We supply marking equipment to machine shops and to machine builders, who put part numbers and codes on their own assemblies. They ask for one benchtop dot peen marking machine whose head also lifts off and works in the hand, without a cord, on parts too big for the bench.

1. Volume: 1,000 a year. The maker is a light machine builder; this volume pays for plastic moulds and extrusion dies, but not for die-casting or stamping tools.
2. Text and 2D codes anywhere in a window of 120 x 60 mm.
3. On the bench it marks sheet lying on the table, parts up to 250 mm high, and plates up to 200 mm wide that run through from front to back.
4. Height is set by hand, read to 1 mm, and stays put when let go.
5. At least 50 light dots a second, and 30 deep ones. A deep dot is 0.4 mm deep in aluminium.
6. Bench space 500 x 400 mm, and 800 mm high at any setting.
7. At most 25 kg in all, and 3.5 kg for the head, which one gloved hand holds.
8. The head comes off and goes back without tools; marks return to within 0.3 mm.
9. One hour of deep marking on a charge. It charges from our 28 V, 300 W supply (5.5 x 2.5 plug).
10. The table takes our fixtures on M8 nuts for 8 mm T-slots, 40 mm apart, and carries 500 N.
11. A person may lean on the head's outer mounting with 250 N: no slip, no damage.
12. The head fits our hand foot (two M5 screws, 186 mm apart) and drives our rotary fixture's 1 A stepper motor.
13. The operator can cut power to the movements from the head, whatever the software does.
14. It works in oil mist and chips at 10 to 40 °C, and gets knocked.

# The design

**1. What sets the sizes**

Three load cases matter: the blow of the stylus, 250 N on the far end of the head's mounting, and 500 N on the table. The cordless head must also stay light.

**2. A pulsed coil makes the dot**

An air-driven stylus needs a hose, so it loses. A coil throws down a 12 mm steel core, which drives a 4 mm carbide stylus.
- A 90° point with a 0.2 mm flat, 0.4 mm deep, displaces π/3 × (0.5³ − 0.1³) = 0.13 mm³. At about 1 J/mm³ for aluminium, that takes 0.13 J.
- Core and stylus weigh 44 g. At an estimated 3.6 m/s they carry ½ × 0.044 × 3.6² = 0.29 J.
- The return spring presses with 2.7 N at rest. Over a 3 mm gap the return takes about 10 ms and the blow about 5 ms, so 65 dots a second are possible.
- A 0.3 mm bronze shim keeps the core off the steel stop, so that leftover magnetism can't hold it down.

**3. Two belt slides carry the striker**

At 100 mm/s a 2 mm lead screw turns at 3,000 rpm, where a small stepper has little torque left. A 16-tooth pulley on a 2 mm belt moves 32 mm a turn and needs 188 rpm.
- A 0.5 mm step within the 10 ms return needs 4 × 0.0005 / 0.010² = 20 m/s², and peaks at 100 mm/s.
- X moves about 0.7 kg and needs 14 N. Its motor holds 0.28 N m / 5.1 mm = 55 N, with about 35 N left at speed.
- Y moves about 0.34 kg and needs 7 N. Its motor has about 22 N at speed.
- Each axis has one preloaded ball rail, 12 mm for X and 9 mm for Y. The coil's 44 N reaction acts up to 30 mm from the X rail, so that block takes 1.3 N m. It pushes the rail up against the beam.

**4. One head, two homes**

Two milled posts, 186 mm apart, carry the stage and take the M5 threads for the hand foot. On the bench, two clamp levers use the same threads; 11 turns free each.

Two pointed 6 mm pins, one round and one diamond, enter 6.1 mm holes. Between seatings a corner of the window can move 0.14 mm in x and 0.1 mm in y. The hand opening is 124 x 41 mm under a 35 mm grip.

**5. The column stands at the right rear**

A column centred behind the head stops any plate that runs through. Moved to the right rear, it leaves 248 mm between the table's left edge and its flange. The price is a one-sided cradle: the far mounting is 256 mm left of the column's axis and 143 mm in front of it.

**6. The column backs its own guide rods**

A 16 mm rod held only at its ends, 495 mm apart, bends 0.37 mm under 100 N. So the extruded column has a rib behind each rod, with a screw every 100 mm. The carriage rides on two open ball bushings on the left rod and a short bronze bush on the right one. The bush has only 0.05 mm of play, so cap and flange must set the rods' spacing closely.

**7. Fast and fine height setting**

The travel is 292 mm. A Tr16 x 4 screw alone needs 73 turns, so a knob pushes a bronze half nut off it for quick moves.
- The slide weighs about 59 N with the head and 34 N without. A 47 N balancer leaves 12 or 13 N, which a drag pad holds with about 25 N dry and 15 N oily.
- Winding up needs (12 + 25) × 4 / (2π × 0.4) = 59 N mm, or about 3 N on the 18 mm crank.
- The lock lever, pulled with 38 N at 79 mm, gives 3 N m and 3 / (0.2 × 0.008) = 1,900 N on its pad. At a friction of 0.1 on pad and bush it holds 380 N, against 262 N needed.

**8. A hollow table**

A 20 mm steel plate of this size weighs 19 kg and leaves 6 kg for everything else. An aluminium extrusion on ribs carries the slots instead. With 500 N in mid-span, shared by 100 mm of its length, the 7 mm floor under a slot sees 24 MPa.

**9. Power, leads and the stop**

- Six lithium cells in series reach 25.2 V, so the 28 V supply can charge them through the 5.5 x 2.5 mm jack: 3 A takes about 80 of its 300 W. The pack holds 85 Wh.
- The board has three stepper drivers; the third serves the rotary fixture.
- One button turns the head on. Held for a third of a second, it cuts drives and coil without the processor. A red latching button on the head's right side cuts them at once.
- The moving leads are high-flex wires that roll in two flat loops between sprung clips. The stand has no wiring.

**Making**

- Table, column and carriage: extruded 6063. The table's and column's screw ports come at tap-drill size.
- End plates, flange, retainer, scale and its pointer, core stop and its shim: laser-cut. The flange is then bored, and the pointer bevelled and tapped.
- Column cap and stage pieces: milled 6061. The cap's seats for rods and bearing are bored in one set-up.
- Cradle: sand-cast A356 with 1° of draft; its back and head seats are milled.
- Shell halves: moulded PC-ABS with soft grips as a second shot, parted at the seam. The rim is glass-filled nylon, the trigger acetal.
- Round pieces: turned. The core is case-hardened and ground; the magnet's cap and housing are free-cutting steel; bushes, half nut and stylus guide are bronze.
- Springs are coiled. The battery's foam pad and the core's rubber buffer are cut on steel-rule dies.

Bought: motors, rails, belts, pulleys, rods, ball bushings, lead screw, bearing, balancer, clamp levers, battery, display, sockets, switches, sensors and stylus.

**Assembly and service**

1. Slide the slot nuts into the table, then fit end plates and feet. Tighten a plate only once a slot nut runs through all its mouths: the nut's neck has just 0.3 mm of play there, and the plate's screw holes let it sit 0.5 mm off.
2. Build the carriage with its rods and screw, then add the cap and handwheel.
3. Slide the column over them from the foot end, with the scale plate in its grooves, and fit the flange. Screw the rods to their ribs only once cap and flange have set them parallel, then fit the knob and the lock lever through the column's side slot.
4. Screw the scale's pointer to the cradle. Bolt down the column, then fit the cradle.
5. Build stage and striker on the beam.
6. Lay everything in the rear shell and plug the battery last. Close the front shell and fit the rim.
7. Set the head on the cradle's pins and tighten both levers. Wind the tip down onto a 50 mm gauge block, and set the pointer to 50.

To change the stylus, unscrew the nose nut by hand. The stop washer's 8.4 mm bore keeps the 12 mm core in.

**Check against the brief**

1. Volume and tooling: met, without die-casting or stamping tools.
2. Window: met, 120 x 60 mm. Code quality is to be tested.
3. Parts: met. The resting tip goes from 3.5 to 295.5 mm over the table, and 248 mm is free for through plates.
4. Height: set by hand, and met for reading. The 1 mm ticks have numerals at the tens. The cradle's own edge lies 5 mm in front of them: seen from 20° above, it would misread by 5 × tan 20° = 1.8 mm. So a bevelled pointer behind the cradle comes within 1 mm of the ticks, and misreads by 1 × tan 20° = 0.4 mm. Its screws sit in slots that give 1 mm either way, to set it to the tip's true height. Holding by drag is to be tested: a balancer 10% off its 47 N turns 13 N into 18 N, more than the oily pad's 15 N, so the drag screw must be set to each balancer.
5. Dots: light ones about 65 a second at a pitch of 0.5 mm, to be tested. Deep ones reach about 35 in bursts. **Missed for long runs:** the deepest leave about 1 J each in a coil that sheds 8 W, so 8 of those a second is the steady limit. A 0.4 mm dot heats it less, but 30 a second would allow only 0.27 J each. Heat-conducting resin fills what would be 0.65 mm of air round its winding, cast flush with the bobbin so that the housing still screws on. The housing still needs moving air: a fan riding in front of the coil must cool it. Between air at 40 °C and the coil's cut-out at 120 °C, its 52 cm² then shed an estimated 0.0052 × 80 × 35 = 15 W, or 0.5 J a dot: measure a 0.4 mm dot's heat, and if it is more, the coil needs more copper. The fan takes charge and draws in oil mist. If it is 10 mm thick, it sweeps to 30 + 16.5 + 1 + 10 = 57.5 mm in front of the head's middle, where the hand foot may stand: its place must be worked out with that foot at hand, and so must its leads through both loops. Depth is to be tested.
6. Space: met. It is 453 mm wide over the lock lever, 329 mm deep as that lever swings, and 709 mm high with the head at the top.
7. Mass: met by estimate, with 21 to 22 kg in all and about 2.6 kg for the head. Its 41 mm hand opening must be tried with work gloves, and made higher if they jam.
8. Seating: without tools, but 0.3 mm isn't shown. To the 0.17 mm at the worst corner, the stylus's 0.03 mm of play in its 12 mm guide adds 0.11 mm at a 3 mm gap. That leaves 0.02 mm for homing, so the pin holes must be closer.
9. Charge: **missed at 30 deep dots a second,** which the coil can't yet keep up for an hour (5). The battery is enough by estimate: 85 Wh at 22 V and 3 A lasts 1.3 hours.
10. Table: met, 24 MPa against the 170 MPa at which 6063-T6 yields. Behind each slot's mouth the end plates open to 18 mm, 1 mm more than the slot, so ordinary slot nuts slide in from the side. Open at the mouth only, a plate would have to come off for them.
11. Leaning: to be tested with the lock tight, and **missed with it slack.** The load falls inside the feet, so nothing tips, but each ball bushing may see 800 N. The lock's pad presses 18 mm below the bronze bush's middle, which adds up to 1,900 × 18 / 102 = 340 N. That nears the static rating of about 1,180 N: the bush must come in line with the pad, and have a hole to let it through. The lock must be tight: the half nut's 14 N spring can yield at about 14 / tan 15° = 52 N. With the lock slack, whoever leans drops with the head: a self-closing catch must hold the half nut in mesh, and be tested with 250 N on an oiled screw, which turns back by itself if its friction is below about 4 / (14π) = 0.09. How the knob's push opens that catch, and what holds the handwheel if the screw does turn back, is still to be worked out.
12. Foot and rotary fixture: met, with M5 threads 186 mm apart and a 1 A driver. The foot's room beside the fan is still to be worked out (5).
13. Stop: met. The button that turns the head on needs a third of a second to cut the power, and a finger under the stylus may take 20 blows in that time. So the head also has a latching emergency stop, which cuts the same power at once and without the processor.
14. Environment: to be tested. The corners have soft bumpers, but the board is still to be varnished, and the head's underside is open to chips: a flexible cover round the striker must keep them off rails and belts.

**Still to do**

The model that follows has neither the fan under 5, the closer pin holes under 8, the catch and the moved bush under 11, nor the cover under 14. All must be worked out, made and tested before release.

design.py (build123d, millimetres) builds the pieces and their assembly, and ends with product, the parts list, where each made piece names the folder of its shop programs. Its other words: bodies: what moves as one, the first standing still; joins: how the copies of a body hold; joints: a tree, each at 0 in the pose drawn; after: joints that move first; holds_by: the pair that keeps a setting, or hand, or load; stops: copies that meet at the end of a range; couples: gears, screws, belts and cables; followers: pushed along until they touch; springs: their two ends; cables: drawn only; order: each copy with the way it comes from, and how far; show: about six seconds of the product at work; comes_out: pulls right out; carries: the load of its use; yearly: how many are made in a year; spec: the ratings, loads, sizes and flows of such a product; drives: what moves each axis; tools: tool points with their payload. Part 1 of 3:

FILE: design.py
"""Convertible bench and hand-held dot peen marker: slotted table, hand-set column, cordless 120 x 60 head."""

import functools
import math

from build123d import *


UP, DOWN, RIGHT, LEFT, BACK, FRONT = (0, 0, 1), (0, 0, -1), (1, 0, 0), (-1, 0, 0), (0, 1, 0), (0, -1, 0)
pitches = {2: 0.4, 3: 0.5, 4: 0.7, 5: 0.8, 6: 1, 8: 1.25}
clear = {2: 2.4, 3: 3.4, 4: 4.5, 5: 5.5, 6: 6.6, 8: 9}
lead_in, end_play, dowel_grip = 0.5, 0.6, 0.03  # dowels are driven into holes from a reamer so much under size

# ---- Table
table_length, table_top, table_back, table_under = 396, 76, 155, 1
deck_under, table_wall, foot_seat = 54, 5, 3
nose_line = [(-141, table_under), (-144, 20), (-150, 37), (-153.7, 47), (-155, 56), (-149.1, 70.1), (-135, table_top)]
slot_pitch, slot_mouth, slot_lip, slot_width, slot_depth = 40, 8.2, 4.5, 17, 15  # T-slot 8, for M8 slot nuts
slot_ys = [-105 + slot_pitch * k for k in range(7)]
deck_ports = [(y + slot_pitch / 2, 66.5) for y in slot_ys[1::2]] + [(-138, 63)]
leg_ports = [(-128, 20), (7, 20), (142, 20)]
table_ports = deck_ports + leg_ports
port_m, port_depth, port_boss = 8, 18, 7.5
port_d = 6.8  # extruded at the tap drill's size
sighting_line, nose_grooves, nose_groove = 1, [(10, 3.5), (33, 0.8), (45, 3.5)], 0.6  # width; height and width of each; depth
end_plate_t, end_notch, end_notch_top = 5, (19, 131), 26
foot_spots, foot_stud = [(x, y) for x in (-170, 170) for y in (-128, 145)], 5

# ---- Column; sizes from its axis
column_x, column_y = 122, 95
column_corners = [(36, -55), (67, -26), (67, 26), (36, 55)]
column_length, column_wall, column_mouth, lip_chamfer = 495, 4, 27.7, 1
column_channel = (19, 1)
column_ports = [(s * x, y) for s in (1, -1) for x, y in ((35, -46), (56, -24), (35, 46))]
flange_t, flange_size, flange_r, flange_sink = 12, (154, 110), 8, (14, 8.3)
flange_bolts = [(x, y) for x in (-68, 68) for y in (-slot_pitch, slot_pitch)]
cap_t = 12
column_z = table_top + flange_t
cap_z = column_z + column_length
side_slot_w, side_slot = 12.6, (127, 548)
scale_t, scale_y, scale_w, scale_waist, scale_slots = 2, -52, 59, 32.6, (141.5, 555.5)
scale_zero, scale_marks, tick_w, tick_depth, tick_x = 278.5, 302, 0.3, 0.3, -7  # the pointer's edge is at 346 when the tip is 67.5 over the table
tick_lengths = {10: 16, 5: 12, 1: 8}
numeral_x, numeral_pitch = 3, 3.8
# the numerals' strokes, across and up from a numeral's middle, and those that make 0 to 9
strokes = {"t": (0.7, 2.1, 1.8, 2.2), "m": (0.7, 2.1, -0.2, 0.2), "b": (0.7, 2.1, -2.2, -1.8), "L": (0, 0.4, -2.2, 2.2), "R": (2.4, 2.8, -2.2, 2.2),
           "l": (0, 0.4, 0, 2.2), "r": (2.4, 2.8, 0, 2.2), "j": (0, 0.4, -2.2, 0), "k": (2.4, 2.8, -2.2, 0)}
numerals = ["tbLR", "R", "tmbrj", "tmbR", "lmR", "tmblk", "tmbLk", "tR", "tmbLR", "tmblR"]
rod_d, rod_x, rod_seat = 16, 36, 6
rib_line, rib_seat_r, rib_slit = [(4, 0), (4, 20), (6.5, 41), (6.5, 48)], 9, 11  # half of the rib behind each rod, its hollow top, and its way through the carriage
rod_screw_pitch, rod_screw_seat, rod_screw_sink, rod_thread = 100, 41, 9.5, 9
rod_screw_zs = [column_length / 2 + rod_screw_pitch * k for k in range(-2, 3)]
screw_d, screw_lead, journal_d, journal_top = 16, 4, 10, 22  # Tr16 x 4
thread_angle, crest_gap, screw_play = 30, 0.25, 0.1  # ISO 2904, with the flanks' play taken off the screw
bearing_d, bearing_w, bearing_shoulder = 30, 9, 25  # 6200
retainer_size, retainer_t, retainer_screws, cap_thread_l = (52, 38), 3, [(-21, 0), (21, 0)], 8
balancer_size, balancer_y, balancer_foot, balancer_ear = (38, 26, 80), 34, 3, 24
rope_x, eye_h, eye_size = -15, 30, (9, 6, 14)  # the rope's eye on the carriage: across, thick, and its reach
foot_bush_d, foot_bush_l = 14, 10
wheel_d, wheel_h, hub_d, hub_h, wheel_pin_z, wheel_pin_d = 60, 20, 22, 15, 6, 3
crank_r, crank_d, crank_h, crank_stud, crank_angle = 18, 15, 22, 10, 132

# ---- Carriage; heights from its underside
carriage_z, carriage_h, carriage_half, carriage_lug = 188, 139, 20, 61
bar_x, bar_w, bar_front = 22, 10, -57
bar_holes, cradle_hole, cradle_pitch = (6, 56, 106), 33, 100
bar_step, bar_step_h = -49, 19  # under the cradle the bars are set back, and pass behind the scale plate's foot
ball_bush_d, ball_bush_l, ball_bush_opening = 28, 37, 80  # LM16UU-OP
ball_bush_hs = [0, carriage_h - ball_bush_l]
bush_d, bush_l, bush_top, bush_glue, bush_play = 20, 20, 38, 0.04, 0.05
lock_h, drag_h, knob_h = 10, 45.5, 66
lock_thread, pad_d, pad_l, drag_pad_l, drag_screw_l = 12.5, 6.6, 7, 4.5, 6
drag_spring = dict(wire=1.2, outer=6.5, active_coils=3, free_length=9.1, fitted_length=7.5)  # 75 N on the pad
nut_d, nut_ends, nut_travel, nut_pocket = 25, (-17.5, 58), 3, (10.5, 7.5)
nut_spring = dict(wire=0.9, outer=10, active_coils=4.5, free_length=17.5, fitted_length=nut_pocket[1] + nut_travel)  # 14 to 20 N against the flanks' 6 N
knob_d, knob_stem, knob_stem_d, knob_t, knob_stud, knob_neck = 27, 24, 13, 9, 10, (10, 13)
drop, rise = 64, 228  # the stylus goes from 3.5 to 295.5 over the table
stop_at, stop_d, stop_stud = (bar_x, -27), 10, 7
stop_l, low_stop_l = cap_z - carriage_z - carriage_h - rise, carriage_z - drop - column_z

# ---- Cradle and head; sizes from the middle of the head's underside
head_x, head_y, head_z = -41, -48, 242
shelf_t, cradle_front, cradle_face, cradle_top, cradle_bottom, cradle_right = 8, -54, 77, 93, -32, 195
cradle_back = column_y + bar_front - head_y
arm_inner, gusset_front, gusset_back, gusset_t, cradle_bay = 86, 129, 122, 9, 52
cradle_draft, cradle_seat = 1, cradle_back - 6
shelf_top, seat_h, seat_size = -1.5, -0.5, (13, 31)  # the stage's feet stand on two milled seats, so that the rim clears the cast shelf
cradle_screws = [(column_x - head_x + x, carriage_z + cradle_hole + up - head_z) for x in (-bar_x, bar_x) for up in (0, cradle_pitch)]
pointer_t, pointer_half, pointer_low, pointer_edge = 4, 14, 77, 104
pointer_taps = [(-7, 85), (7, 85)]
pointer_screws = [(column_x - head_x + x, z) for x, z in pointer_taps]
stud_x, dowel_y, dowel_d = 93, 8, 6
dowel_seat, dowel_proud, dowel_tip, dowel_land, dowel_lead = 7, 8, 1, 2, 0.6  # the points and the holes' chamfers catch a head that is 3 off

head_a, head_b, head_r, head_h = 108, 60.5, 38, 239
taper_from, taper_by, side_lean = 128, (3.6, 25, 13), 3
crown_axis, crown_mid, crown_end, crown_blend = 183, 59.5, 50.5, 6.5
window_x, window_floor, window_r, window_blend = 62, 154.5, 9, 6
grip_h, grip_mid, grip_end = 213.5, 17.7, 16.2
wall, soft_t, rib_t, draft = 3.2, 1.7, 1.6, 0.6
far = 64  # beyond the outside of a shell half
lining_line = [(73.4, 250), (73.4, 141.5), (55.5, 123.6)]
bumper_line = [(120, 31.6), (92, 31.6), (75.6, 45.3), (75.6, 110.7), (92, 124), (120, 124)]
bumper_bands, band_from, band_proud = [(48, 66.5), (69, 89.5), (92, 109.5)], 81, 1
seam_line = [(120, 17), (73, 17), (55.5, 31.4)]
tongue_h = 11.3
grip_lines = [[(-46, 229.6), (-46, 209), (-42.5, 205.5), (-33, 205.5), (-24, 217.5), (41, 217.5), (46, 222.5), (46, 229.6)], [(-21, 196.9), (-21, 204.5), (-16.5, 209), (41, 209), (46, 204), (46, 197.4)]]
grip_line_w = 1.9
shell_screws = [(-92.5, 210, 10), (0, grip_h, 0), (92.5, 217, 10)]  # x, height, and how far behind the seam their bosses meet
screw_floor, well_d, pilot_d = 2.5, 7.8, 2.7
shell_dowels, shell_dowel_d, shell_dowel_l = [(-96, 116), (96, 116)], 4, 16
# fittings in the seam: side, height, thread, and nut and flange across
jack, socket, lamp_button = (1, 202.5, 11, 14), (1, 146, 15, 18), (-1, 224, 7, 9.5)
stop_button, stop_button_l = (1, 174, 16, 20), 22
fitting_nut, fitting_flat = 2, 0.5  # two flats on each neck key it in the seam
display_h, display_size, display_bezel, display_board = 173, (17, 40), 2, (24, 44)
trigger_x, trigger_stem, trigger_w, trigger_seat, trigger_travel = -49.5, 15, 12, 204, 1.5
trigger_under, trigger_wall = 193.2, 2
switch_h, switch_size = 210, (12, 6)
board_h, board_t, board_half, board_edge, board_notch = 102.2, 1.6, 90, 56, (78, 30)
strip_l, strip_x, strip_wall, strip_grip, strip_squeeze = 40, 45, 1.5, 3, 0.2  # rubber channels on the board's long edges
# the board's sockets: where they hang under it, and their pins (0: a power socket)
sockets = {"battery": (-58, 23, 0), "supply": (58, -20, 0), "coil": (-11, -8, 0), "trigger": (-70, -2, 2), "light button": (-70, 6, 2), "work light": (68, 4, 2), "coil heat": (-14, -31.5, 2), "pack data": (-70, 33, 5), "x sensor": (-71, 42.5, 3),
           "y sensor": (-14, -48.5, 3), "display": (-68, 14, 4), "rfid": (-68, -11, 4), "x motor": (43, 26, 4), "y motor": (-14, -41, 4), "accessory": (58, -6, 7), "stop": (68, 14, 3)}
socket_pitch, socket_h, power_socket = 2.5, 9.8, (10.2, 5.2, 19)  # JST XH and XT30, with their plugs in
antenna_size, antenna_y, antenna_h = (1.5, 20, 30), 12, 81  # on the rear shell's left end
battery_size, battery_r, battery_h = (150, 84, 35), 12, 112
fin_xs, fin_tip = range(-60, 61, 30), 22
battery_pad, pad_r = (80, 36, 6), 5
rim_floor, rim_ledge, rim_opening, rim_opening_r = 2.5, 10.5, (175, 96), 14
rim_rows = [(0, 104.6, 59.9, 36), (rim_ledge, 107.6, 60.1, 37.5), (34, head_a, head_b, head_r)]
rim_screw_y, rim_thread = 18, 8.5

# ---- Stage: two belt-driven slides on ball rails
x_travel, y_travel, strike, overrun = 120, 60, 12, 1
y_pose = 8
plate_t, rail_seat, motor_pilot, motor_sink = 6, 1, 22, 4.2
post_t, post_foot, post_base, post_waist, post_top = 10, 13, (23, 14), (-21, 5), 42
post_screw_ys, post_dowel_ys = (-12, -4), (-17.5, 1.5)
beam_h, beam_end, beam_half, lamp_at = post_top, 102.5, 13, (82, -15.5)
# ball rails: width, height, length, hole pitch, holes; blocks: width, length, height over the rail's seat, hole pattern, depth of thread
x_rail, x_block = (12, 8, 155, 25, 6), (27, 34.7, 13, (15, 20), 3.5)  # MGN12C
y_rail, y_block = (9, 6.5, 90, 20, 5), (20, 28.9, 10, (10, 15), 3)  # MGN9C
x_rail_x, y_rail_x = -1.5, 15.5
buffer_d, buffer_l = 8, 10  # they stand higher than the rails, and meet the blocks' ends
x_buffers = [x_rail_x + s * (x_travel / 2 + overrun + x_block[1] / 2 + buffer_d / 2) for s in (-1, 1)]
y_buffers = [s * (y_travel / 2 + overrun + y_block[1] / 2 + buffer_d / 2) for s in (-1, 1)]
x_motor, y_motor = (42.3, 34, 31), (35.2, 34, 26)  # NEMA 17 and NEMA 14: side, length, hole square
x_pulley, x_idler, y_pulley, y_idler = (74, 26), (-75, 26), (-3, -37.5), (-3, 47.5)
teeth, belt_pitch, belt_w, belt_t, pulley_r, belt_drop = 16, 2, 6, 0.6, 4.85, 14.5  # GT2
belt_back = pulley_r + belt_t
idler_w, idler_slot, spacer_size = 9.6, 2, (7, 3.2)
spacer_l = belt_drop - plate_t - idler_w / 2
jaw_size, jaw_screws, lug_t, y_lug_y = (8, 14, 4), 10, 4, 5
sensor_size, x_sensor, y_sensor = (23, 8, 7.4), (-73, 42.5), (-19.5, -40)
cross_h, cross_pad = 19, 5
mount_h, mount_side, mount_t, mount_pad = -11, 30, 14, 7
pad_under, ear_under = mount_t - 0.5, mount_t - 3.5
coil_lead, cap_screw, cap_bush, grommet_grip = (-7.5, -7.5), (-10.5, 0), (4.5, 3.3), 0.1
lead_slot, cap_slit, lead_out = 4, 3, (-15, -15)  # the coil's leads are laid in from the side, with their plugs on
# The moving leads roll in loops between sprung clips: a clip's width, thickness, gap, and its reach from its screw to the leads and to its end
clip_w, clip_t, clip_gap, clip_lane, clip_end = 6, 2.4, 1.25, 5.7, 9.6
clip_barb = clip_end - 1
clip_x, mount_clip_y, cross_clip_y = -17, -1.5, -16.5
hood_y, hood_l, hood_w, hood_wall, hood_roof = 19, 6, 8, 2, 1.5  # a hood on the cross carriage keeps the Y loop down, off the X belt and its idler
motor_clips = [(-y_motor[2] / 2, s * y_motor[2] / 2) for s in (1, -1)]
x_lanes = [y_pulley[1] + y - math.copysign(clip_lane, y) for _, y in motor_clips]
loop_h, loop_holders = 88, [(-2, y) for y in x_lanes]
x_bend, y_bend = 32, 22  # the middles of the loops' bends

# ---- Striker; heights from the underside of the coil mount
striker_d, striker_l, housing_floor, housing_bore = 33, 50, 7, 28.9
cap_flange, cap_l, cap_thread, cap_sink, cap_bore = 3, 10, 30, 3.5, 12.8  # the air gap round the core keeps it from clinging to the cap
pilot_size, core_room = (29, 1), (13.5, 9.5)  # the mount's pilot for the cap, and its bore for the core
core_d, core_l, core_buffer_t, core_vent = 12, 37, 2, 3
core_stop_t, core_stop_bore, core_shim_t = 1.2, 8.4, 0.3
bobbin_l, bobbin_d, bobbin_tube, bobbin_flange, winding_d = striker_l - cap_l - housing_floor - core_stop_t - core_shim_t, 28.8, 14.4, 2, 28.8  # the winding's resin is cast flush with the bobbin
nose_thread, nose_cone, nose_cone_d, nose_d, nose_l, nose_bore = 14, 12, 20, 10, 25, 8.2
nose_thread_l, nose_ring, ring_seat = housing_floor - 0.3, (12, 1.5), (14.8, 2)  # an O-ring, squeezed by a fifth, keeps the nut from turning
guide_d, guide_l, guide_flange = 7, 12, (8, 1)
stylus_d, stylus_out, stylus_flat, stylus_play = 4, 12.5, 0.2, 0.03
collar_d, collar_l, stylus_tail = 7.6, 5, 5.2
core_z = core_room[1] - core_buffer_t - core_l
tip_z = -striker_l - nose_l - stylus_out
guide_top = guide_l - striker_l - nose_l
collar_z = core_z - stylus_tail - collar_l
stylus_spring = dict(wire=0.55, outer=7.5, active_coils=12, free_length=35, fitted_length=collar_z - guide_top)  # 2.7 to 5.5 N


# ---- Features that many pieces share
def square(at, side_x, side_y):
    return [(at[0] + i * side_x / 2, at[1] + j * side_y / 2) for i in (-1, 1) for j in (-1, 1)]


def level(spots, z):
    return [(x, y, z) for x, y in spots]


def mirrored(line):
    """A closed outline from its right half."""
    return [*line, *((-x, *rest) for x, *rest in reversed(line))]


def rail_holes(rail):
    return [(k - (rail[4] - 1) / 2) * rail[3] for k in range(rail[4])]


def holes(spots, way, d, depth, lead=0.0):
    for spot in spots:
        mouth = Plane(spot, z_dir=way)
        add(Solid.make_cylinder(d / 2, depth, mouth), mode=Mode.SUBTRACT)
        if lead:
            add(Solid.make_cone(d / 2 + lead, d / 2, lead, mouth), mode=Mode.SUBTRACT)


def pilot_depth(m, depth):
    return depth + 2 * pitches[m]


def tapped(spots, way, m, depth):
    """A blind thread, with the tap drill's hole under it."""
    holes(spots, way, m, depth)
    holes(spots, way, m - pitches[m], pilot_depth(m, depth))


def block(x0, x1, y0, y1, z0, z1):
    return Solid.make_box(x1 - x0, y1 - y0, z1 - z0, Plane((x0, y0, z0)))


def flat(corners, plane=Plane.XY):
    """A face from corners (x, y) or (x, y, radius)."""
    with BuildSketch() as sketch:
        Polygon(*[c[:2] for c in corners], align=None)
        for x, y, r in (c for c in corners if len(c) > 2):
            fillet(sketch.vertices().sort_by_distance((x, y, 0))[0], r)
    face = sketch.face()
    return plane * (face if face.normal_at().Z > 0 else -face)


def turned(profile):
    """A round piece from its half section (radius, z)."""
    with BuildPart() as piece:
        revolve(flat(profile, Plane.XZ), Axis.Z)
    return piece.part


def ring(d, bore, length, edge=0.0):
    r, b = d / 2, bore / 2
    if not edge:
        return turned([(b, 0), (r, 0), (r, length), (b, length)])
    return turned([(b, 0), (r - edge, 0), (r, edge), (r, length - edge), (r - edge, length), (b, length)])


def shifted(points, by, closed=True):
    """The line through the points, moved to its right by so much."""
    out = []
    for k, here in enumerate(points):
        sides = [(points[k - 1], here)] * (closed or k > 0) + [(here, points[(k + 1) % len(points)])] * (closed or k < len(points) - 1)
        normals = [Vector(b[1] - a[1], a[0] - b[0]).normalized() for a, b in sides]
        mitre = (normals[0] + normals[-1]) / (1 + normals[0].dot(normals[-1]))
        out.append((here[0] + by * mitre.X, here[1] + by * mitre.Y, *here[2:]))
    return out


def drafted(corners, plane, length, angle):
    """A prism on the plane that grows by the angle (shrinks, if that is negative)."""
    area = sum(a[0] * b[1] - b[0] * a[1] for a, b in zip(corners, [*corners[1:], corners[0]]))
    grown = shifted(corners, math.copysign(1, area) * abs(length) * math.tan(math.radians(angle)))
    return Solid.make_loft([flat(corners, plane).outer_wire(), flat(grown, plane.offset(length)).outer_wire()], ruled=True)


# ---- Stand
def table_outline():
    with BuildSketch() as outline:
        with BuildLine():
            for k in (0, 2, 4):
                ThreePointArc(*nose_line[k:k + 3])
            Polyline(nose_line[-1], (table_back, table_top), (table_back, table_under), nose_line[0])
        make_face()
    return outline.sketch


def table_section():
    """The extrusion: a slotted deck on a nose, a middle rib and a rear wall."""
    front, middle, rear = (y for y, z in leg_ports)
    toe, half, back = foot_seat + table_wall, table_wall / 2, table_back - table_wall
    with BuildSketch() as section:
        add(table_outline())
        add(flat([(-136, 0), (-136, foot_seat), (table_back + 1, foot_seat), (table_back + 1, 0)]), mode=Mode.SUBTRACT)
        add(flat([(front + 8, 0), (front + 8, toe), (-136, toe, 2), (-140, 24, 20), (-149, deck_under, 4), (middle - half, deck_under, 4), (middle - half, toe, 2), (middle - 8, toe), (middle - 8, 0)]), mode=Mode.SUBTRACT)
        add(flat([(middle + 8, 0), (middle + 8, toe), (middle + half, toe, 2), (middle + half, deck_under, 4), (back, deck_under, 4), (back, toe, 2), (rear - 6, toe), (rear - 6, 0)]), mode=Mode.SUBTRACT)
        with Locations(*leg_ports):
            Circle(port_boss)
        with Locations((front - 6.5, leg_ports[0][1]), (rear + 5, leg_ports[2][1])):
            Rectangle(12, 10)
        with Locations(*table_ports):
            Circle(port_d / 2, mode=Mode.SUBTRACT)
        with Locations(*[(y, table_top) for y in slot_ys]):
            Rectangle(slot_mouth, 2 * slot_depth - 1, mode=Mode.SUBTRACT)
        with Locations(*[(y, table_top - (slot_lip + slot_depth) / 2) for y in slot_ys]):
            RectangleRounded(slot_width, slot_depth - slot_lip, 0.8, mode=Mode.SUBTRACT)
        with Locations(*[(y + slot_pitch / 2, (table_top + deck_under) / 2) for y in slot_ys[:-1:2]]):
            RectangleRounded(13, 12, 2, mode=Mode.SUBTRACT)
        with Locations((-124, (table_top + deck_under) / 2)):
            RectangleRounded(11, 12, 2, mode=Mode.SUBTRACT)
        with Locations(*[(y + slot_pitch / 2, table_top) for y in slot_ys[:-1]]):
            Circle(sighting_line / 2, mode=Mode.SUBTRACT)
        for z, width in nose_grooves:
            add(flat(oblong(-160, -138, z - width / 2, z + width / 2)) - Pos(nose_groove, 0) * table_outline(), mode=Mode.SUBTRACT)
    return section.face()


def make_table():
    with BuildPart() as table:
        extrude(Plane.YZ * table_section(), table_length / 2, both=True)
        for s in (-1, 1):
            holes([(s * table_length / 2, y, z) for y, z in table_ports], (-s, 0, 0), port_m, port_depth)
        tapped(level(foot_spots, foot_seat), UP, 4, foot_stud + 1.5)
    return table.part


def make_end_plate():
    with BuildPart() as plate:
        with BuildSketch():
            add(table_outline())
            add(flat([(end_notch[0], 0), (end_notch[1], 0), (end_notch[1], end_notch_top, 2), (end_notch[0], end_notch_top, 2)]), mode=Mode.SUBTRACT)
            with Locations(*[(y, table_top) for y in slot_ys]):
                RectangleRounded(slot_mouth, 2 * slot_depth, 1, mode=Mode.SUBTRACT)
            with Locations(*[(y, table_top - (slot_lip + slot_depth) / 2) for y in slot_ys]):  # a slot nut's body passes, even if the plate sits 0.5 off; its neck has only 0.3 of play in the mouth, so the plate is lined up with a nut
                RectangleRounded(slot_width + 1, slot_depth - slot_lip + 1, 0.8, mode=Mode.SUBTRACT)
            with Locations(*table_ports):
                Circle(clear[port_m] / 2, mode=Mode.SUBTRACT)
        extrude(amount=end_plate_t)
    return plate.part


def column_outline():
    return flat([(x, y, 2) for x, y in mirrored(column_corners)])


rod_spots = [(-rod_x, 0), (rod_x, 0)]
rod_screws = [(x, z) for x, _ in rod_spots for z in rod_screw_zs]


def column_section():
    """An octagon that is open at the front, with a channel in each slanted face, six screw ports, grooves for the scale plate and a rib behind each rod."""
    (x0, front), (x1, y1) = column_corners[:2]
    with BuildSketch() as section:
        add(column_outline())
        add(flat([(x, y, 3) for x, y in shifted(mirrored(column_corners), -column_wall)]), mode=Mode.SUBTRACT)
        with Locations(*column_ports):
            Circle(port_boss)
        for s in (1, -1):
            add(flat([(s * x, y) for x, y in ((column_mouth, -53), (35, -53), (35, -46), (column_mouth, -46))]))
            add(flat([(s * x, y) for x, y in ((56, -24), (53, -36), (65, -25), (65, -19))]))
            add(flat([(s * rod_x + x, y) for x, y in mirrored(rib_line)]))
            for t in (1, -1):
                with Locations((s * (x0 + x1) / 2, t * (front + y1) / 2)):
                    Rectangle(column_channel[0], 2 * column_channel[1], rotation=s * t * math.degrees(math.atan2(y1 - front, x1 - x0)), mode=Mode.SUBTRACT)
        with Locations(*[(x, rod_d / 2 - rib_seat_r) for x, _ in rod_spots]):  # a little wider than the rods, whose spacing is set by the flange and the cap
            Circle(rib_seat_r, mode=Mode.SUBTRACT)
        add(flat(mirrored([(column_mouth + 2 * lip_chamfer, front - lip_chamfer), (column_mouth, front + lip_chamfer), (column_mouth, -40)])), mode=Mode.SUBTRACT)
        with Locations((0, scale_y + scale_t / 2)):
            Rectangle(scale_w + 0.6, scale_t + 0.4, mode=Mode.SUBTRACT)
        with Locations(*column_ports):
            Circle(port_d / 2, mode=Mode.SUBTRACT)
    return section.face()


def make_column():
    back = column_corners[-1][1]
    with BuildPart() as column:
        extrude(column_section(), column_length)
        with BuildSketch(Plane.YZ.offset(column_corners[1][0])):
            with Locations((0, sum(side_slot) / 2 - column_z)):
                SlotOverall(side_slot[1] - side_slot[0], side_slot_w, rotation=90)
        extrude(amount=-column_wall - 0.5, mode=Mode.SUBTRACT)
        holes(level(column_ports, 0), UP, port_m, port_depth + 2)
        holes(level(column_ports, column_length), DOWN, port_m, port_depth + 2)
        holes([(x, back, z) for x, z in rod_screws], FRONT, clear[5], back)
        holes([(x, back, z) for x, z in rod_screws], FRONT, rod_screw_sink, back - rod_screw_seat)
    return column.part


def flange_outline():
    return flat([(x, y, flange_r) for x, y in mirrored([(flange_size[0] / 2, -flange_size[1] / 2), (flange_size[0] / 2, flange_size[1] / 2)])])


def make_column_flange():
    with BuildPart() as flange:
        extrude(flange_outline(), flange_t)
        holes(level(flange_bolts, 0), UP, clear[8], flange_t)
        holes(level(column_ports, 0), UP, clear[port_m], flange_t)
        holes(level(column_ports, 0), UP, *flange_sink)
        holes(level(rod_spots, flange_t), DOWN, rod_d, rod_seat, lead_in)
        holes([(0, 0, flange_t)], DOWN, foot_bush_d, foot_bush_l, lead_in)
        holes([(0, 0, 0)], UP, journal_d + 1, flange_t)
        tapped([(*stop_at, flange_t)], DOWN, 5, stop_stud + 1.5)
    return flange.part


balancer_screws = [(s * balancer_ear, balancer_y) for s in (-1, 1)]


def make_column_cap():
    """The bearing goes in from below, against a shoulder that takes the screw's upward thrust."""
    with BuildPart() as cap:
        extrude(column_outline(), cap_t)
        holes(level(column_ports, 0), UP, clear[port_m], cap_t)
        holes(level(rod_spots, 0), UP, rod_d, rod_seat + end_play, lead_in)
        holes([(0, 0, 0)], UP, bearing_d, bearing_w, lead_in)
        holes([(0, 0, 0)], UP, bearing_shoulder, cap_t)
        tapped(level(retainer_screws + balancer_screws, 0), UP, 4, cap_thread_l)
        tapped([(*stop_at, 0)], UP, 5, stop_stud + 1.5)
    return cap.part


def make_bearing_retainer():
    """Holds the bearing's outer ring up in the cap, and so carries the lead screw"""
    with BuildPart() as retainer:
        with BuildSketch():
            RectangleRounded(*retainer_size, 10)
            Circle(bearing_shoulder / 2, mode=Mode.SUBTRACT)
            with Locations(*retainer_screws):
                Circle(clear[4] / 2, mode=Mode.SUBTRACT)
        extrude(amount=retainer_t)
    return retainer.part


def scale_outline():
    low, high = (z - column_z for z in scale_slots)
    return flat(mirrored([(scale_w / 2, 0), (scale_w / 2, low), (scale_waist / 2, low), (scale_waist / 2, high), (scale_w / 2, high), (scale_w / 2, column_length - end_play)]))


ticks = [(scale_zero - column_z + mm, next(length for every, length in tick_lengths.items() if mm % every == 0)) for mm in range(scale_marks)]  # height, length
tens = [(numeral_x + numeral_pitch * k, scale_zero - column_z + mm, int(digit)) for mm in range(0, scale_marks, 10) for k, digit in enumerate(str(mm))]


def make_scale_plate():
    with BuildPart() as plate:
        extrude(scale_outline(), scale_t)
        add([block(tick_x - length / 2, tick_x + length / 2, y - tick_w / 2, y + tick_w / 2, scale_t - tick_depth, scale_t) for y, length in ticks], mode=Mode.SUBTRACT)
        add([block(x + x0, x + x1, y + y0, y + y1, scale_t - tick_depth, scale_t) for x, y, digit in tens for x0, x1, y0, y1 in (strokes[s] for s in numerals[digit])], mode=Mode.SUBTRACT)
    return plate.part


def carriage_section():
    """Extruded with its two bars, three cored holes and a slit for each rib."""
    with BuildSketch() as section:
        SlotCenterToCenter(2 * rod_x, 2 * carriage_half)
        with Locations((carriage_lug - 10, 0)):
            RectangleRounded(20, 18, 2)
        with Locations(*[(x, (bar_front - 10) / 2) for x in (-bar_x, bar_x)]):
            RectangleRounded(bar_w, -bar_front - 10, 0.5)
        for at, cored in zip(rod_spots, (ball_bush_d - 1.6, rod_d + 1)):
            with Locations(at):
                Circle(cored / 2, mode=Mode.SUBTRACT)
                Rectangle(rib_slit, carriage_half + 1, align=(Align.CENTER, Align.MIN), mode=Mode.SUBTRACT)
        Circle(screw_d / 2 + 2, mode=Mode.SUBTRACT)
    return section.face()


bar_taps = [(x, bar_step if h < bar_step_h else bar_front, h) for x in (-bar_x, bar_x) for h in (*bar_holes, cradle_hole, cradle_hole + cradle_pitch)]
pad_holes = [(carriage_lug, 0, h) for h in (lock_h, drag_h)]
ball_bush_screws = [(-rod_x - carriage_half, 0, h + ball_bush_l / 2) for h in ball_bush_hs]
eye_screw, eye_thread = (rope_x, carriage_half, eye_h), 8


def make_carriage():
    """It stands on three points: two ball bushings in one bore on the left rod, and a plain bush beside the lock on the right rod"""
    with BuildPart() as carriage:
        extrude(carriage_section(), carriage_h)
        add(block(-rod_x, rod_x, bar_front, bar_step, 0, bar_step_h), mode=Mode.SUBTRACT)
        holes([(-rod_x, 0, 0)], UP, ball_bush_d, carriage_h, lead_in)
        holes([(rod_x, 0, 0)], UP, bush_d, bush_top, lead_in)
        holes([(carriage_lug, 0, knob_h)], LEFT, nut_d, carriage_lug - nut_ends[0] + nut_travel)
        holes(pad_holes, LEFT, 8, lock_thread)
        holes(pad_holes, LEFT, pad_d + 0.2, carriage_lug - rod_x)
        holes(ball_bush_screws, RIGHT, 4, carriage_half)
        tapped([eye_screw], FRONT, 4, eye_thread)
        tapped(bar_taps, BACK, 5, 12)
    return carriage.part


bush_profile = [((rod_d + bush_play) / 2, 0), ((bush_d - bush_glue) / 2, 0), ((bush_d - bush_glue) / 2, bush_l - lead_in), ((bush_d - bush_glue) / 2 - lead_in, bush_l), ((rod_d + bush_play) / 2, bush_l)]


def make_carriage_bush():
    """Open toward the rib; it takes the lock's thrust"""
    with BuildPart() as bush:
        add(turned(bush_profile))
        add(block(-rib_slit / 2, rib_slit / 2, 0, bush_d, 0, bush_l), mode=Mode.SUBTRACT)
    return bush.part


nut_profile = [(0, nut_ends[0]), (nut_d / 2 - 0.53, nut_ends[0]), (nut_d / 2 - 0.03, nut_ends[0] + lead_in), (nut_d / 2 - 0.03, nut_ends[1] - lead_in), (nut_d / 2 - 0.53, nut_ends[1]), (0, nut_ends[1])]
nut_relief, nut_window, nut_slit = screw_d + 1, rod_d + 0.2, rib_slit + nut_travel
pitch_r, pitch_depth = screw_d / 2 - screw_lead / 4, screw_lead / 4 + crest_gap  # the thread's pitch line, and from there to a root
flank_run = pitch_depth * math.tan(math.radians(thread_angle / 2))


def thread_groove(outward, play=0.0):
    """One right-hand turn of the trapezoidal groove about z, from +x; it opens outward (1) in the screw and inward (-1) in the nut."""
    side = [(pitch_r + s * pitch_depth, screw_lead / 4 + play / 2 + s * outward * flank_run) for s in (-1, 1)]
    with BuildPart() as groove:
        sweep(flat([*side, *((r, -z) for r, z in reversed(side))], Plane.XZ), Edge.make_helix(screw_lead, screw_lead, pitch_r), is_frenet=True)
    return groove.part


def make_half_nut():
    """A plunger along z, crossed along x by the lead screw and by the right rod on its rib; its thread is left on the spring's side only, and the rod stops it before it bends the screw"""
    groove = Plane((0, 0, 0), x_dir=DOWN, z_dir=RIGHT) * thread_groove(-1)
    with BuildPart() as nut:
        add(turned(nut_profile))
        holes([(0, 0, nut_ends[0])], UP, *nut_pocket)
        holes([(0, 0, nut_ends[1])], DOWN, 6, nut_ends[1] - rod_x - nut_travel)
        with BuildSketch(Plane.YZ):
            Circle((screw_d - screw_lead) / 2)
            with Locations((0, nut_travel)):
                Circle(nut_relief / 2)
            with Locations((0, rod_x + nut_travel / 2)):
                SlotCenterToCenter(nut_travel, nut_window, rotation=90)
                Rectangle(nut_d, nut_slit, align=(Align.MIN, Align.CENTER))
        extrude(amount=nut_d, both=True, mode=Mode.SUBTRACT)
        add([Pos(screw_lead * k, 0, 0) * groove for k in range(-4, 4)], mode=Mode.SUBTRACT)
    return nut.part


def stud(m, length):
    """Half section of a threaded stud under z = 0, with its chamfer and relief."""
    root = m / 2 - 0.7 * pitches[m]
    return [(0, -length), (root, -length), (m / 2, -length + m / 2 - root), (m / 2, -2), (root, -2), (root, 0)]


def make_release_knob():
    top = knob_stem + knob_t
    with BuildPart() as knob:
        with BuildSketch(Plane.XZ):
            with BuildLine():
                Polyline(*stud(6, knob_stud), (knob_neck[0] / 2, 0), (knob_neck[0] / 2, knob_neck[1]), (knob_stem_d / 2, knob_neck[1]), (knob_stem_d / 2, knob_stem), (knob_d / 2 - 2, knob_stem))
                RadiusArc((knob_d / 2 - 2, knob_stem), (knob_d / 2, knob_stem + 2), -2)
                Line((knob_d / 2, knob_stem + 2), (knob_d / 2, knob_stem + 4))
                RadiusArc((knob_d / 2, knob_stem + 4), (knob_d / 2 - 2, knob_stem + 6.8), -3)
                RadiusArc((knob_d / 2 - 2, knob_stem + 6.8), (0, top), -31.2)
                Line((0, top), (0, -knob_stud))
            make_face()
        revolve(axis=Axis.Z)
    return knob.part


def make_lock_pad():
    return ring(pad_d, 0, pad_l, 0.4)


def make_drag_pad():
    return ring(pad_d, 0, drag_pad_l)


def stop_post(length):
    return turned([*stud(5, stop_stud), (stop_d / 2, 0), (stop_d / 2, length - lead_in), (stop_d / 2 - lead_in, length), (0, length)])


def make_stop_post():
    return stop_post(stop_l)


def make_lower_stop_post():
    return stop_post(low_stop_l)


wheel_nose = (15, cap_t - bearing_w)  # reaches down through the cap's shoulder to the bearing's inner ring
wheel_profile = [(0, -wheel_nose[1]), (wheel_nose[0] / 2, -wheel_nose[1]), (wheel_nose[0] / 2, 0.6), (hub_d / 2, 0.6), (hub_d / 2, hub_h, 1), (wheel_d / 2 - 0.5, hub_h), (wheel_d / 2, hub_h + 0.5), (wheel_d / 2, hub_h + wheel_h - 0.5),
                 (wheel_d / 2 - 0.5, hub_h + wheel_h), (0, hub_h + wheel_h)]


def make_handwheel():
    """Its rim is knurled."""
    with BuildPart() as wheel:
        add(turned(wheel_profile))
        holes([(0, 0, -wheel_nose[1])], UP, journal_d, wheel_nose[1] + journal_top + 2, lead_in)
        holes([(hub_d / 2, 0, wheel_pin_z)], LEFT, wheel_pin_d - dowel_grip, hub_d)
        tapped([(crank_r, 0, hub_h + wheel_h)], DOWN, 6, crank_stud + 2)
    return wheel.part


def make_crank_grip():
    return turned([*stud(6, crank_stud), (crank_d / 2, 0), (crank_d / 2, crank_h, 1), (0, crank_h)])


cradle_studs = [(-stud_x, 0), (stud_x, 0)]
cradle_dowels = [(-stud_x, dowel_y), (stud_x, dowel_y)]


def cradle_casting(stock=0.0):
    """The casting, parted at the shelf's underside; stock is what the back face and the seats have for milling."""
    parting, back = Plane.XY.offset(-shelf_t), cradle_back + 2 + stock
    outer = lambda y, less=0: gusset_front - less + (gusset_back - gusset_front) * (y - cradle_front) / (cradle_face - cradle_front)
    plan = [(-outer(back), back), (-gusset_front, cradle_front, 4), (-arm_inner, cradle_front, 4), (-arm_inner, cradle_bay, 14), (arm_inner, cradle_bay, 14), (arm_inner, cradle_front, 4), (gusset_front + 3, cradle_front, 6), (cradle_right, cradle_face - 5, 6), (cradle_right, back)]
    bay = mirrored([(outer(-80, gusset_t), -80), (outer(cradle_face, gusset_t), cradle_face)])
    wing = [(outer(-80), -80), (cradle_right + 30, -80), (cradle_right + 30, cradle_face), (outer(cradle_face), cradle_face)]
    with BuildPart() as casting:
        add(drafted(plan, parting, cradle_top + shelf_t, -cradle_draft))
        add(drafted(plan, parting, cradle_bottom + shelf_t, -cradle_draft))
        for room in (bay, wing):
            for floor, depth in ((Plane.XY.offset(shelf_top), 120), (parting, -50)):
                pocket = drafted(room, floor, depth, cradle_draft)
                add(pocket.fillet(5, [e for e in pocket.edges() if abs(e.center().Z - floor.origin.Z) < abs(depth) - 1]), mode=Mode.SUBTRACT)
        slopes = [(cradle_front - 1, 6.5), (cradle_face + 1, cradle_top + 1), (cradle_front - 1, cradle_top + 1)], [(cradle_front + 2, -shelf_t), (cradle_front - 1, -shelf_t), (cradle_front - 1, cradle_bottom - 1), (cradle_face, cradle_bottom - 1)]
        for slope in slopes:
            extrude(flat(slope, Plane.YZ), cradle_right + 5, both=True, mode=Mode.SUBTRACT)
        left, right = -gusset_front - 1, cradle_right + 0.5
        extrude(flat([(left, cradle_bottom - 0.5, 12), (right, cradle_bottom - 0.5, 10), (right, cradle_top + 0.5, 12), (left, cradle_top + 0.5, 55)], Plane.XZ), 100, both=True, mode=Mode.INTERSECT)
        for x, _ in cradle_studs:
            add(drafted(oblong(x - seat_size[0] / 2, x + seat_size[0] / 2, -seat_size[1] / 2, seat_size[1] / 2), Plane.XY.offset(shelf_top), seat_h - shelf_top + stock, -45))
    return casting.part


def make_cradle():
    with BuildPart() as cradle:
        add(cradle_casting())
        add(block(-200, 200, cradle_back, cradle_back + 10, -50, 100), mode=Mode.SUBTRACT)
        holes([(x, cradle_back, z) for x, z in cradle_screws], FRONT, clear[5], 12)
        holes([(x, cradle_seat, z) for x, z in cradle_screws], FRONT, 11, 4)
        holes([(x, cradle_seat, z) for x, z in pointer_screws], FRONT, 8, 4)
        with BuildSketch(Plane.XZ.offset(-cradle_back)):  # slots, to set the pointer by 1 mm either way
            with Locations(*pointer_screws):
                SlotOverall(clear[3] + 2, clear[3], rotation=90)
        extrude(amount=cradle_back - cradle_seat + 1, mode=Mode.SUBTRACT)
        holes(level(cradle_studs, 0), DOWN, clear[5], shelf_t)
        holes(level(cradle_dowels, seat_h), DOWN, dowel_d - dowel_grip, shelf_t, 0.3)
    return cradle.part


def make_scale_pointer():
    """It lies on the cradle's back (y = 0), between the carriage's bars; heights are the head's. Its left half rises to a bevelled edge at the ticks, and leaves the numerals free"""
    with BuildPart() as pointer:
        add(block(-pointer_half, pointer_half, 0, pointer_t, pointer_low, cradle_top))
        add(block(-pointer_half, 0, 0, pointer_t, cradle_top - 1, pointer_edge))
        extrude(flat([(0, cradle_top + 2), (pointer_t - 0.5, pointer_edge), (0, pointer_edge)], Plane.YZ), pointer_half + 1, both=True, mode=Mode.SUBTRACT)
        holes([(x, 0, z) for x, z in pointer_taps], BACK, 3, pointer_t)
    return pointer.part


# ---- Head shells. Each half is built behind the seam (y > 0); the front half (hand = -1) is then turned about z.
def girth(h):
    """Half width, half depth and corner radius of the head at that height."""
    share = (max(h - taper_from, 0) / (head_h - taper_from)) ** 1.7
    return [size - by * share for size, by in zip((head_a, head_b, head_r), taper_by)]


def plan(h, a, b, r, past=None):
    """The head's outline at h: flat faces, round corners, and sides that lean away from the seam. With past, one half and so much more."""
    lean = math.radians(side_lean)
    centre = a - (r + (b - r) * math.sin(lean)) / math.cos(lean)
    on = lambda s, t, turn: Vector(s * (centre + r * math.cos(turn)), t * (b - r + r * math.sin(turn)), h)
    foot = lambda s: Vector(s * (a + (past or 0) * math.tan(lean)), -(past or 0), h)
    half = lambda s, t: [Edge.make_line(foot(s), on(s, t, lean)), Edge.make_three_point_arc(*(on(s, t, turn) for turn in (lean, math.pi / 4, math.pi / 2))), Edge.make_line(on(s, t, math.pi / 2), on(-s, t, math.pi / 2)),
                         Edge.make_three_point_arc(*(on(-s, t, turn) for turn in (math.pi / 2, math.pi / 4, lean))), Edge.make_line(on(-s, t, lean), foot(-s))]
    return Wire(half(1, 1) + ([Edge.make_line(foot(-1), foot(1))] if past else half(-1, -1)))


def depth_plane(y):
    """The x, z plane at that depth; its normal points to the seam."""
    return Plane.XZ.offset(-y)


def pulled(corners, y0, y1, angle=draft):
    """A prism along the mould's pull that has these corners at y0 and grows by the angle toward y1."""
    return drafted(corners, depth_plane(y0), y0 - y1, angle)


def oblong(x0, x1, h0, h1):
    return [(x0, h0), (x1, h0), (x1, h1), (x0, h1)]


def pin(x, h, d, y0, y1, angle=draft):
    grown = d / 2 + abs(y1 - y0) * math.tan(math.radians(angle))
    place = Plane((x, y0, h), z_dir=(0, y1 - y0, 0))
    return Solid.make_cone(d / 2, grown, abs(y1 - y0), place) if angle else Solid.make_cylinder(d / 2, abs(y1 - y0), place)


def barrel(axis_h, end, mid, reach, to):
    """An arc turned about a line along x, filled to the radius `to`."""
    with BuildPart() as body:
        with BuildSketch(Plane.XZ):
            with BuildLine():
                arc = ThreePointArc((-reach, axis_h - end), (0, axis_h - mid), (reach, axis_h - end))
                Polyline(arc @ 1, (reach, axis_h - to), (-reach, axis_h - to), arc @ 0)
            make_face()
        revolve(axis=Axis((0, 0, axis_h), RIGHT))
    return body.part


@functools.cache
def skin(under=0.0):
    """Half of the head as one solid, so far under its outside: a lofted body with arched posts, the hand opening and the grip."""
    rows = []
    for h in range(0, head_h + 17, 15):
        a, b, r = girth(h)
        across = under * math.hypot(1, girth(h + 1)[1] - b)
        rows.append(plan(h or -under, a - under, b - across, r - across, 6))
    side = lambda y: under + y * math.tan(math.radians(2))
    opening = Solid.make_loft([flat(mirrored([(window_x + side(y), window_floor - side(y), window_r + side(y)), (window_x + 1.5 + side(y), 260)]), depth_plane(y)).outer_wire() for y in (-8, far + 6)], ruled=True)
    crown = barrel(crown_axis, crown_end - under, crown_mid - under, 112, 90) & block(-120, 120, -100, 100, 200, 300)
    with BuildPart() as body:
        add(Solid.make_loft(rows))
        add(crown, mode=Mode.SUBTRACT)
        split(bisect_by=depth_plane(-3), keep=Keep.BOTTOM)
        fillet([e for f in body.faces() if f.bounding_box().min.Z > 200 for e in f.edges() if (e @ 0.5).Y > 0 and e.length > 5], crown_blend - under)
        add(opening, mode=Mode.SUBTRACT)
        fillet([e for e in body.edges(Select.LAST) if (e @ 0.5).Y > -2 and opening.distance_to(e @ 0.5) < 0.001 and abs((e @ 0).Y - (e @ 1).Y) < 45 and e.geom_type != GeomType.LINE], window_blend - under)
        add(barrel(grip_h, grip_end - under, grip_mid - under, window_x + 10, 0).rotate(Axis((0, 0, grip_h), RIGHT), -90))
        split(bisect_by=depth_plane(-2), keep=Keep.BOTTOM)
        root = lambda p: abs(abs(p.X) - window_x) < 7 and abs(math.hypot(p.Y, p.Z - grip_h) - grip_end - 0.3 + under) < 0.3
        fillet([e for e in body.edges() if (e @ 0.5).Y > -1.9 and abs((e @ 0).X - (e @ 1).X) < 2 and all(root(e @ k) for k in (0, 0.3, 0.7, 1))], 3 + under)
        split(bisect_by=Plane.XZ, keep=Keep.BOTTOM)
    return body.part.solid()


def handed(corners, hand):
    return [(hand * x, *rest) for x, *rest in corners]


def lining_area(hand, line_w=grip_line_w):
    """Where the soft lining lies: round the hand opening and over the grip, between the shell's ribs that shut off its pads."""
    ribs = [pulled(handed(shifted(line, line_w / 2, False) + shifted(line, -line_w / 2, False)[::-1], hand), -2, 24, -draft) for line in grip_lines]
    eye = [pin(0, grip_h, well_d + 3.6, 24, -2)] * (hand < 0)
    return pulled(mirrored(lining_line), -1, far).cut(*ribs, *eye)


def bumper_area(side):
    return pulled(handed(bumper_line, side), -1, far)


def rim_area(less=0.0):
    return pulled(mirrored([(x, h - less) for x, h in [(seam_line[0][0], -10), *seam_line]][::-1]), 0, far)


def under_tongue():
    return pulled(oblong(-125, 125, -15, tongue_h), 0, far + 6, -draft)


def seam_seats(h):
    """Outer and inner flat for a fitting in the side wall."""
    return round(girth(h)[0] - 1.2, 1), round(girth(h)[0] - wall + 0.3, 1)


def notches(hand):
    """What lies in the seam: sockets, the lamp's button, the stop button, the display and the trigger."""
    cuts = []
    for side, h, hole, flange in (jack, socket, lamp_button, stop_button):
        outer, inner = seam_seats(h)
        bore = lambda d, x0, x1: Solid.make_cylinder(d / 2, x1 - x0, Plane((hand * side * x0, 0, h), x_dir=FRONT, z_dir=(hand * side, 0, 0)))
        neck = bore(hole + 0.2, inner - 1, outer + 1) & pulled(oblong(-130, 130, h - hole / 2 + fitting_flat - 0.05, h + hole / 2 - fitting_flat + 0.05), hole, -1)
        cuts.append(neck.fuse(bore(flange + 0.6, outer, outer + 5), bore(flange + 0.6, inner - 3, inner)))
    outer, inner = seam_seats(display_h)
    window = lambda size, r, x0, x1: Solid.extrude(flat([(y, z, r) for y, z in mirrored([(size[0] / 2 + 0.2, display_h - size[1] / 2 - 0.2), (size[0] / 2 + 0.3, display_h + size[1] / 2 + 0.2)])], Plane.YZ.offset(-hand * x0)), (-hand * (x1 - x0), 0, 0))
    cuts.append(window(display_size, 3, inner - 3, outer + 5))
    x = hand * trigger_x
    cuts.append(pulled(oblong(x - trigger_stem / 2 - 0.2, x + trigger_stem / 2 + 0.2, trigger_under, trigger_seat - 2), trigger_w / 2 + 0.2, -1))
    return [cut & block(-130, 130, 0, far, 0, 260) for cut in cuts]


def wells(hand):
    """The screws' wells in the front half."""
    return [pin(-x, h, well_d, screw_floor - y, far, draft).fuse(pin(-x, h, 3.9, -y, screw_floor - y + 1, 0)) for x, h, y in shell_screws if hand < 0]


def spigots(hand):
    """The front half's bosses, where they reach past the seam."""
    return [pin(-x, h, well_d + 3.2, -y, 0) for x, h, y in shell_screws if hand < 0 < y]


def fin(x):
    """A deep rib that cradles the pack's round edge and, below it, funnels the board's edge into a slot"""
    side, seat = battery_size[1] / 2 + 0.4, battery_h - 0.1
    low, high, slot = board_h - strip_wall + strip_squeeze, board_h + board_t + strip_wall - strip_squeeze, board_edge - strip_grip
    upper = [(fin_tip, high + 2.4), (fin_tip, seat - 1), (side - battery_r - 1, seat), (side, seat, battery_r + 0.4), (side, window_floor), (far, window_floor), (far, high), (slot, high), (slot - 2.5, high + 1.5)]
    lower = [(slot - 2.5, low - 2.5), (slot, low), (far, low), (far, low - 20), (slot - 2.5, low - 4)]
    blade = pulled(oblong(x - rib_t / 2, x + rib_t / 2, low - 21, window_floor + 1), fin_tip - 1, far + 1)
    return [blade & Solid.extrude(flat(line, Plane.YZ.offset(x - 5)), (10, 0, 0)) for line in (upper, lower)]

@functools.cache
def shell_room(hand):
    """The inside of a half, less its bosses and ribs; apart from the dowel bosses and the board's slot"""
    rib = lambda x0, x1, h0, h1, y: pulled(handed(oblong(x0, x1, h0, h1), hand), y, far)
    wall_at = lambda x, h: math.floor(max(hit.Y for hit, _ in skin(wall).find_intersection_points(Axis((x, 1, h), BACK))))
    cored = lambda x, h, d, depth, y=0: pin(x, h, d, y, y + depth, 0).fuse(pin(x, h, d - 0.2, y + depth, wall_at(x, h), -0.5))
    solid, pilots = [], []
    for x, h, y in shell_screws:
        reach = far if x else grip_mid
        solid.append(pin(-x, h, well_d + 3.6, -1, reach) if hand < 0 else pin(x, h, 7, y or -1, reach))
        if hand > 0:
            pilots.append(cored(x, h, pilot_d, 12, y))
    for x, h in shell_dowels:
        solid.append(pin(x, h, 7.4, -1, far))
        pilots.append(cored(x, h, shell_dowel_d + 0.1 * (hand < 0), shell_dowel_l / 2 + 0.3 * (hand < 0)))
    for x, h, y in shell_screws[::2] + level(shell_dowels, 0):  # each boss is tied to the side wall
        solid.append(rib(x + math.copysign(2.5, x), math.copysign(112, x), h - rib_t / 2, h + rib_t / 2, y + 0.5 if hand > 0 < y else -1))
    for s in (-1, 1):
        for h in (beam_h - 0.25 - rib_t, beam_h + plate_t + 0.25):  # the stage beam's ends lie between these
            solid.append(rib(s * (stud_x + post_t / 2 + 0.7), s * 112, h, h + rib_t, -1))
        end = s * (battery_size[0] / 2 + 0.4)
        solid.append(rib(end, end + s * rib_t, battery_h + 6, battery_h + 26, 30))
        x = trigger_x + s * (trigger_stem / 2 + 0.3)
        solid.append(rib(x, x + s * rib_t, trigger_under, trigger_seat - 0.1, -1))
        x = trigger_x + s * (switch_size[0] / 2 + 0.2)
        solid.append(rib(x, x + s * rib_t, switch_h - 1, switch_h + switch_size[1] + 1, 3))
    for h in (switch_h - 0.1 - rib_t, switch_h + switch_size[1] + 0.1):
        solid.append(rib(trigger_x - switch_size[0] / 2 - 1, trigger_x + switch_size[0] / 2 + 1, h, h + rib_t, 3.2))
    solid.append(rib(trigger_x - rib_t / 2, trigger_x + rib_t / 2, switch_h - 1, switch_h + switch_size[1] + 1, switch_size[0] / 2 + 0.1))
    for x in fin_xs:
        solid += fin(x)
    x = -display_x + 1.6 + 0.4
    for h in (display_h - 15, display_h + 15):  # these back the display's board
        solid.append(rib(x, x + 3, h - rib_t / 2, h + rib_t / 2, display_board[0] / 2 - 4))
    with BuildPart() as room:
        add(skin(wall))
        for feature in solid:
            add(feature, mode=Mode.SUBTRACT)
    return room.part, pilots


display_x = 102.3  # the face of the display's board


@functools.cache
def recess(area, *which):
    return (skin() & area(*which)) - skin(soft_t)


def shell_body(hand):
    """A half as if solid, less the recesses for its soft parts and the rim."""
    with BuildPart() as body:
        add(skin())
        for area in (lining_area(hand), bumper_area(-1), bumper_area(1), rim_area()):
            add(area - skin(soft_t), mode=Mode.SUBTRACT)
    return body.part


def shell_half(hand):
    room, pilots = shell_room(hand)
    with BuildPart() as half:
        add(shell_body(hand))
        add(under_tongue(), mode=Mode.SUBTRACT)
        add(room, mode=Mode.SUBTRACT)
        for boss in spigots(hand):
            add(boss)
        for cut in (*pilots, *notches(hand), *wells(hand)):
            add(cut, mode=Mode.SUBTRACT)
    return half.part


def make_front_shell():
    return shell_half(-1)


def make_rear_shell():
    return shell_half(1)


def lining(hand):
    with BuildPart() as soft:
        add(recess(lining_area, hand))
        add(notches(hand)[-1], mode=Mode.SUBTRACT)
    return soft.part


def make_front_lining():
    return lining(-1)


def make_rear_lining():
    return lining(1)


def bands(side):
    """The three raised bands of a bumper, reaching into the shell."""
    proud = Solid.extrude(Face(plan(0, head_a + band_proud, head_b + band_proud, head_r + band_proud, 1)), (0, 0, taper_from)) & block(-130, 130, 0, far, 0, taper_from)
    return [proud & pulled(handed(oblong(band_from, 120, low, high), side), far, -1) for low, high in bumper_bands]


def bumper(side):
    with BuildPart() as soft:
        add(skin() & bumper_area(side))
        add(bands(side))
        add(skin(soft_t), mode=Mode.SUBTRACT)
    return soft.part


def make_right_bumper():
    return bumper(1)


def make_left_bumper():
    return bumper(-1)


rim_screws = square((0, 0), 2 * stud_x, 2 * rim_screw_y)


def rim_body():
    with BuildPart() as body:
        add(Solid.make_loft([plan(*row) for row in rim_rows], ruled=True))
        fillet(body.edges().group_by(Axis.Z)[0], 4)
    return body.part


def rim_rooms():
    """What the core takes out of the rim: the tub, the seat for the shells' tongue, and the opening for the striker and the posts' feet."""
    (h0, a0, b0, r0), (h1, a1, b1, r1) = rim_rows[:2]
    row = lambda h: plan(h, *(p + (q - p) * h / h1 - rim_floor for p, q in ((a0, a1), (b0, b1), (r0, r1))))
    tub = Solid.make_loft([row(rim_floor), row(rim_ledge + 1)], ruled=True)
    tub = tub.fillet(1.5, tub.edges().group_by(Axis.Z)[0])
    seat = Solid.make_loft([plan(h, head_a - less, head_b - less, head_r - less) for h, less in ((rim_ledge, soft_t - 0.1), (36, soft_t - 0.35))], ruled=True)
    x, y, foot = rim_opening[0] / 2, rim_opening[1] / 2, stud_x + post_t / 2 + 0.5
    opening = mirrored([(x, -y, rim_opening_r), (x, -post_foot - 0.2), (foot, -post_foot - 0.2), (foot, post_foot + 0.2), (x, post_foot + 0.2), (x, y, rim_opening_r)])
    return [tub, seat, drafted(opening, Plane.XY, rim_floor + 0.5, 1)]


def rim_height():
    half = rim_area(0.1)
    return half.fuse(half.mirror(Plane.XZ))


def rim_sinks():
    return [Solid.make_cone(3.46, clear[3] / 2, 1.76, Plane((x, y, 0))).fuse(Solid.make_cylinder(clear[3] / 2, rim_floor, Plane((x, y, 0)))) for x, y in rim_screws]


def make_rim():
    with BuildPart() as rim:
        add(rim_body())
        add(rim_height(), mode=Mode.INTERSECT)
        for cut in (*rim_rooms(), *rim_sinks()):
            add(cut, mode=Mode.SUBTRACT)
    return rim.part


def trigger_lines():
    """Outside and window of the trigger, from the middle of its underside: a finger plate with a lip, a stem and two ears."""
    s, t, seat = trigger_stem / 2, trigger_wall, trigger_seat - trigger_under
    outside = [(10, 0), (10, t), (s, t), (s, seat), (s + 2, seat), (s + 2, seat + t), (-s - 2, seat + t), (-s - 2, seat), (-s, seat), (-s, t), (-9.5, t), (-11.5, 0.5), (-11.5, -2), (-10, -2), (-8.5, 0)]
    return outside, oblong(t - s, s - t, t, seat)


def make_trigger():
    outside, window = trigger_lines()
    with BuildPart() as trigger:
        for y in (-trigger_w / 2, trigger_w / 2):
            add(pulled(outside, 0, y, -draft))
            add(pulled(window, 0, y), mode=Mode.SUBTRACT)
    return trigger.part


def make_battery_pad():
    with BuildPart() as pad:
        with BuildSketch():
            RectangleRounded(*battery_pad[:2], pad_r)
        extrude(amount=battery_pad[2])
    return pad.part


def board_outline():
    gap = wall + 0.3
    (x, y), end = board_notch, board_half
    notched = flat(mirrored([(end, -board_edge), (end, -y), (x, -y, 3), (x, y, 3), (end, y), (end, board_edge)]))
    return (Face(plan(0, head_a - gap, head_b - gap, head_r - gap)) & notched).face()


def make_main_board():
    with BuildPart() as board:
        extrude(board_outline(), board_t, dir=UP)
        holes([(x + s * socket_pitch, -y, 0) for x, y, pins in sockets.values() for s in (-1, 1) if not pins], UP, 1.8, board_t)
        holes([(x, -y, 0) for x, y in loop_holders], UP, 3.2, board_t)
    return board.part


# ---- Stage; x and y are the head's, and z starts at each piece's underside
post_line = [(-post_foot, seat_h), (post_foot, seat_h), (post_foot, rim_floor), (post_base[0], rim_floor), post_base, (post_waist[1], post_base[1], 6), (post_waist[1], post_top), (post_waist[0], post_top), (post_waist[0], 24), (-post_base[0], post_base[1]), (-post_base[0], rim_floor), (-post_foot, rim_floor)]


def make_stage_post():
    """Its foot stands through the rim on the cradle; the M5 takes a clamp lever or the hand foot, and with two dowel holes the head sits either way round"""
    with BuildPart() as post:
        extrude(flat(post_line, Plane.YZ), post_t / 2, both=True)
        tapped([(0, 0, seat_h)], UP, 5, 12)
        holes([(0, y, seat_h) for y in (-dowel_y, dowel_y)], UP, dowel_d + 0.1, dowel_proud + 1, dowel_lead)
        tapped([(0, y, rim_floor) for y in (-rim_screw_y, rim_screw_y)], UP, 3, rim_thread)
        tapped([(0, y, post_top) for y in post_screw_ys], DOWN, 4, 10)
        holes([(0, y, post_top) for y in post_dowel_ys], DOWN, 3 - dowel_grip, 6)
    return post.part


beam_line = [(-beam_end, post_waist[0], 2), (-86, post_waist[0], 2), (-86, -beam_half, 5), (74, -beam_half, 5), (79, post_waist[0], 2), (beam_end, post_waist[0], 2), (beam_end, beam_half, 2), (95, beam_half, 5), (95, 47, 5.5),
             (53, 47, 5.5), (53, beam_half, 8), (-64, beam_half, 8), (-64, 47, 5), (-83, 47, 5), (-83, beam_half, 5), (-beam_end, beam_half, 2)]
beam_taps = [(x_rail_x + x, 0) for x in rail_holes(x_rail)] + [(x, 0) for x in x_buffers] + [x_sensor]
beam_screws = [(x, y) for x in (-stud_x, stud_x) for y in post_screw_ys]
beam_dowels, beam_dowel_hole = [(x, y) for x in (-stud_x, stud_x) for y in post_dowel_ys], 3.03
x_seat = (x_rail_x, 0, 175, x_rail[0] + 0.1)  # middle, length and width of a rail's seat
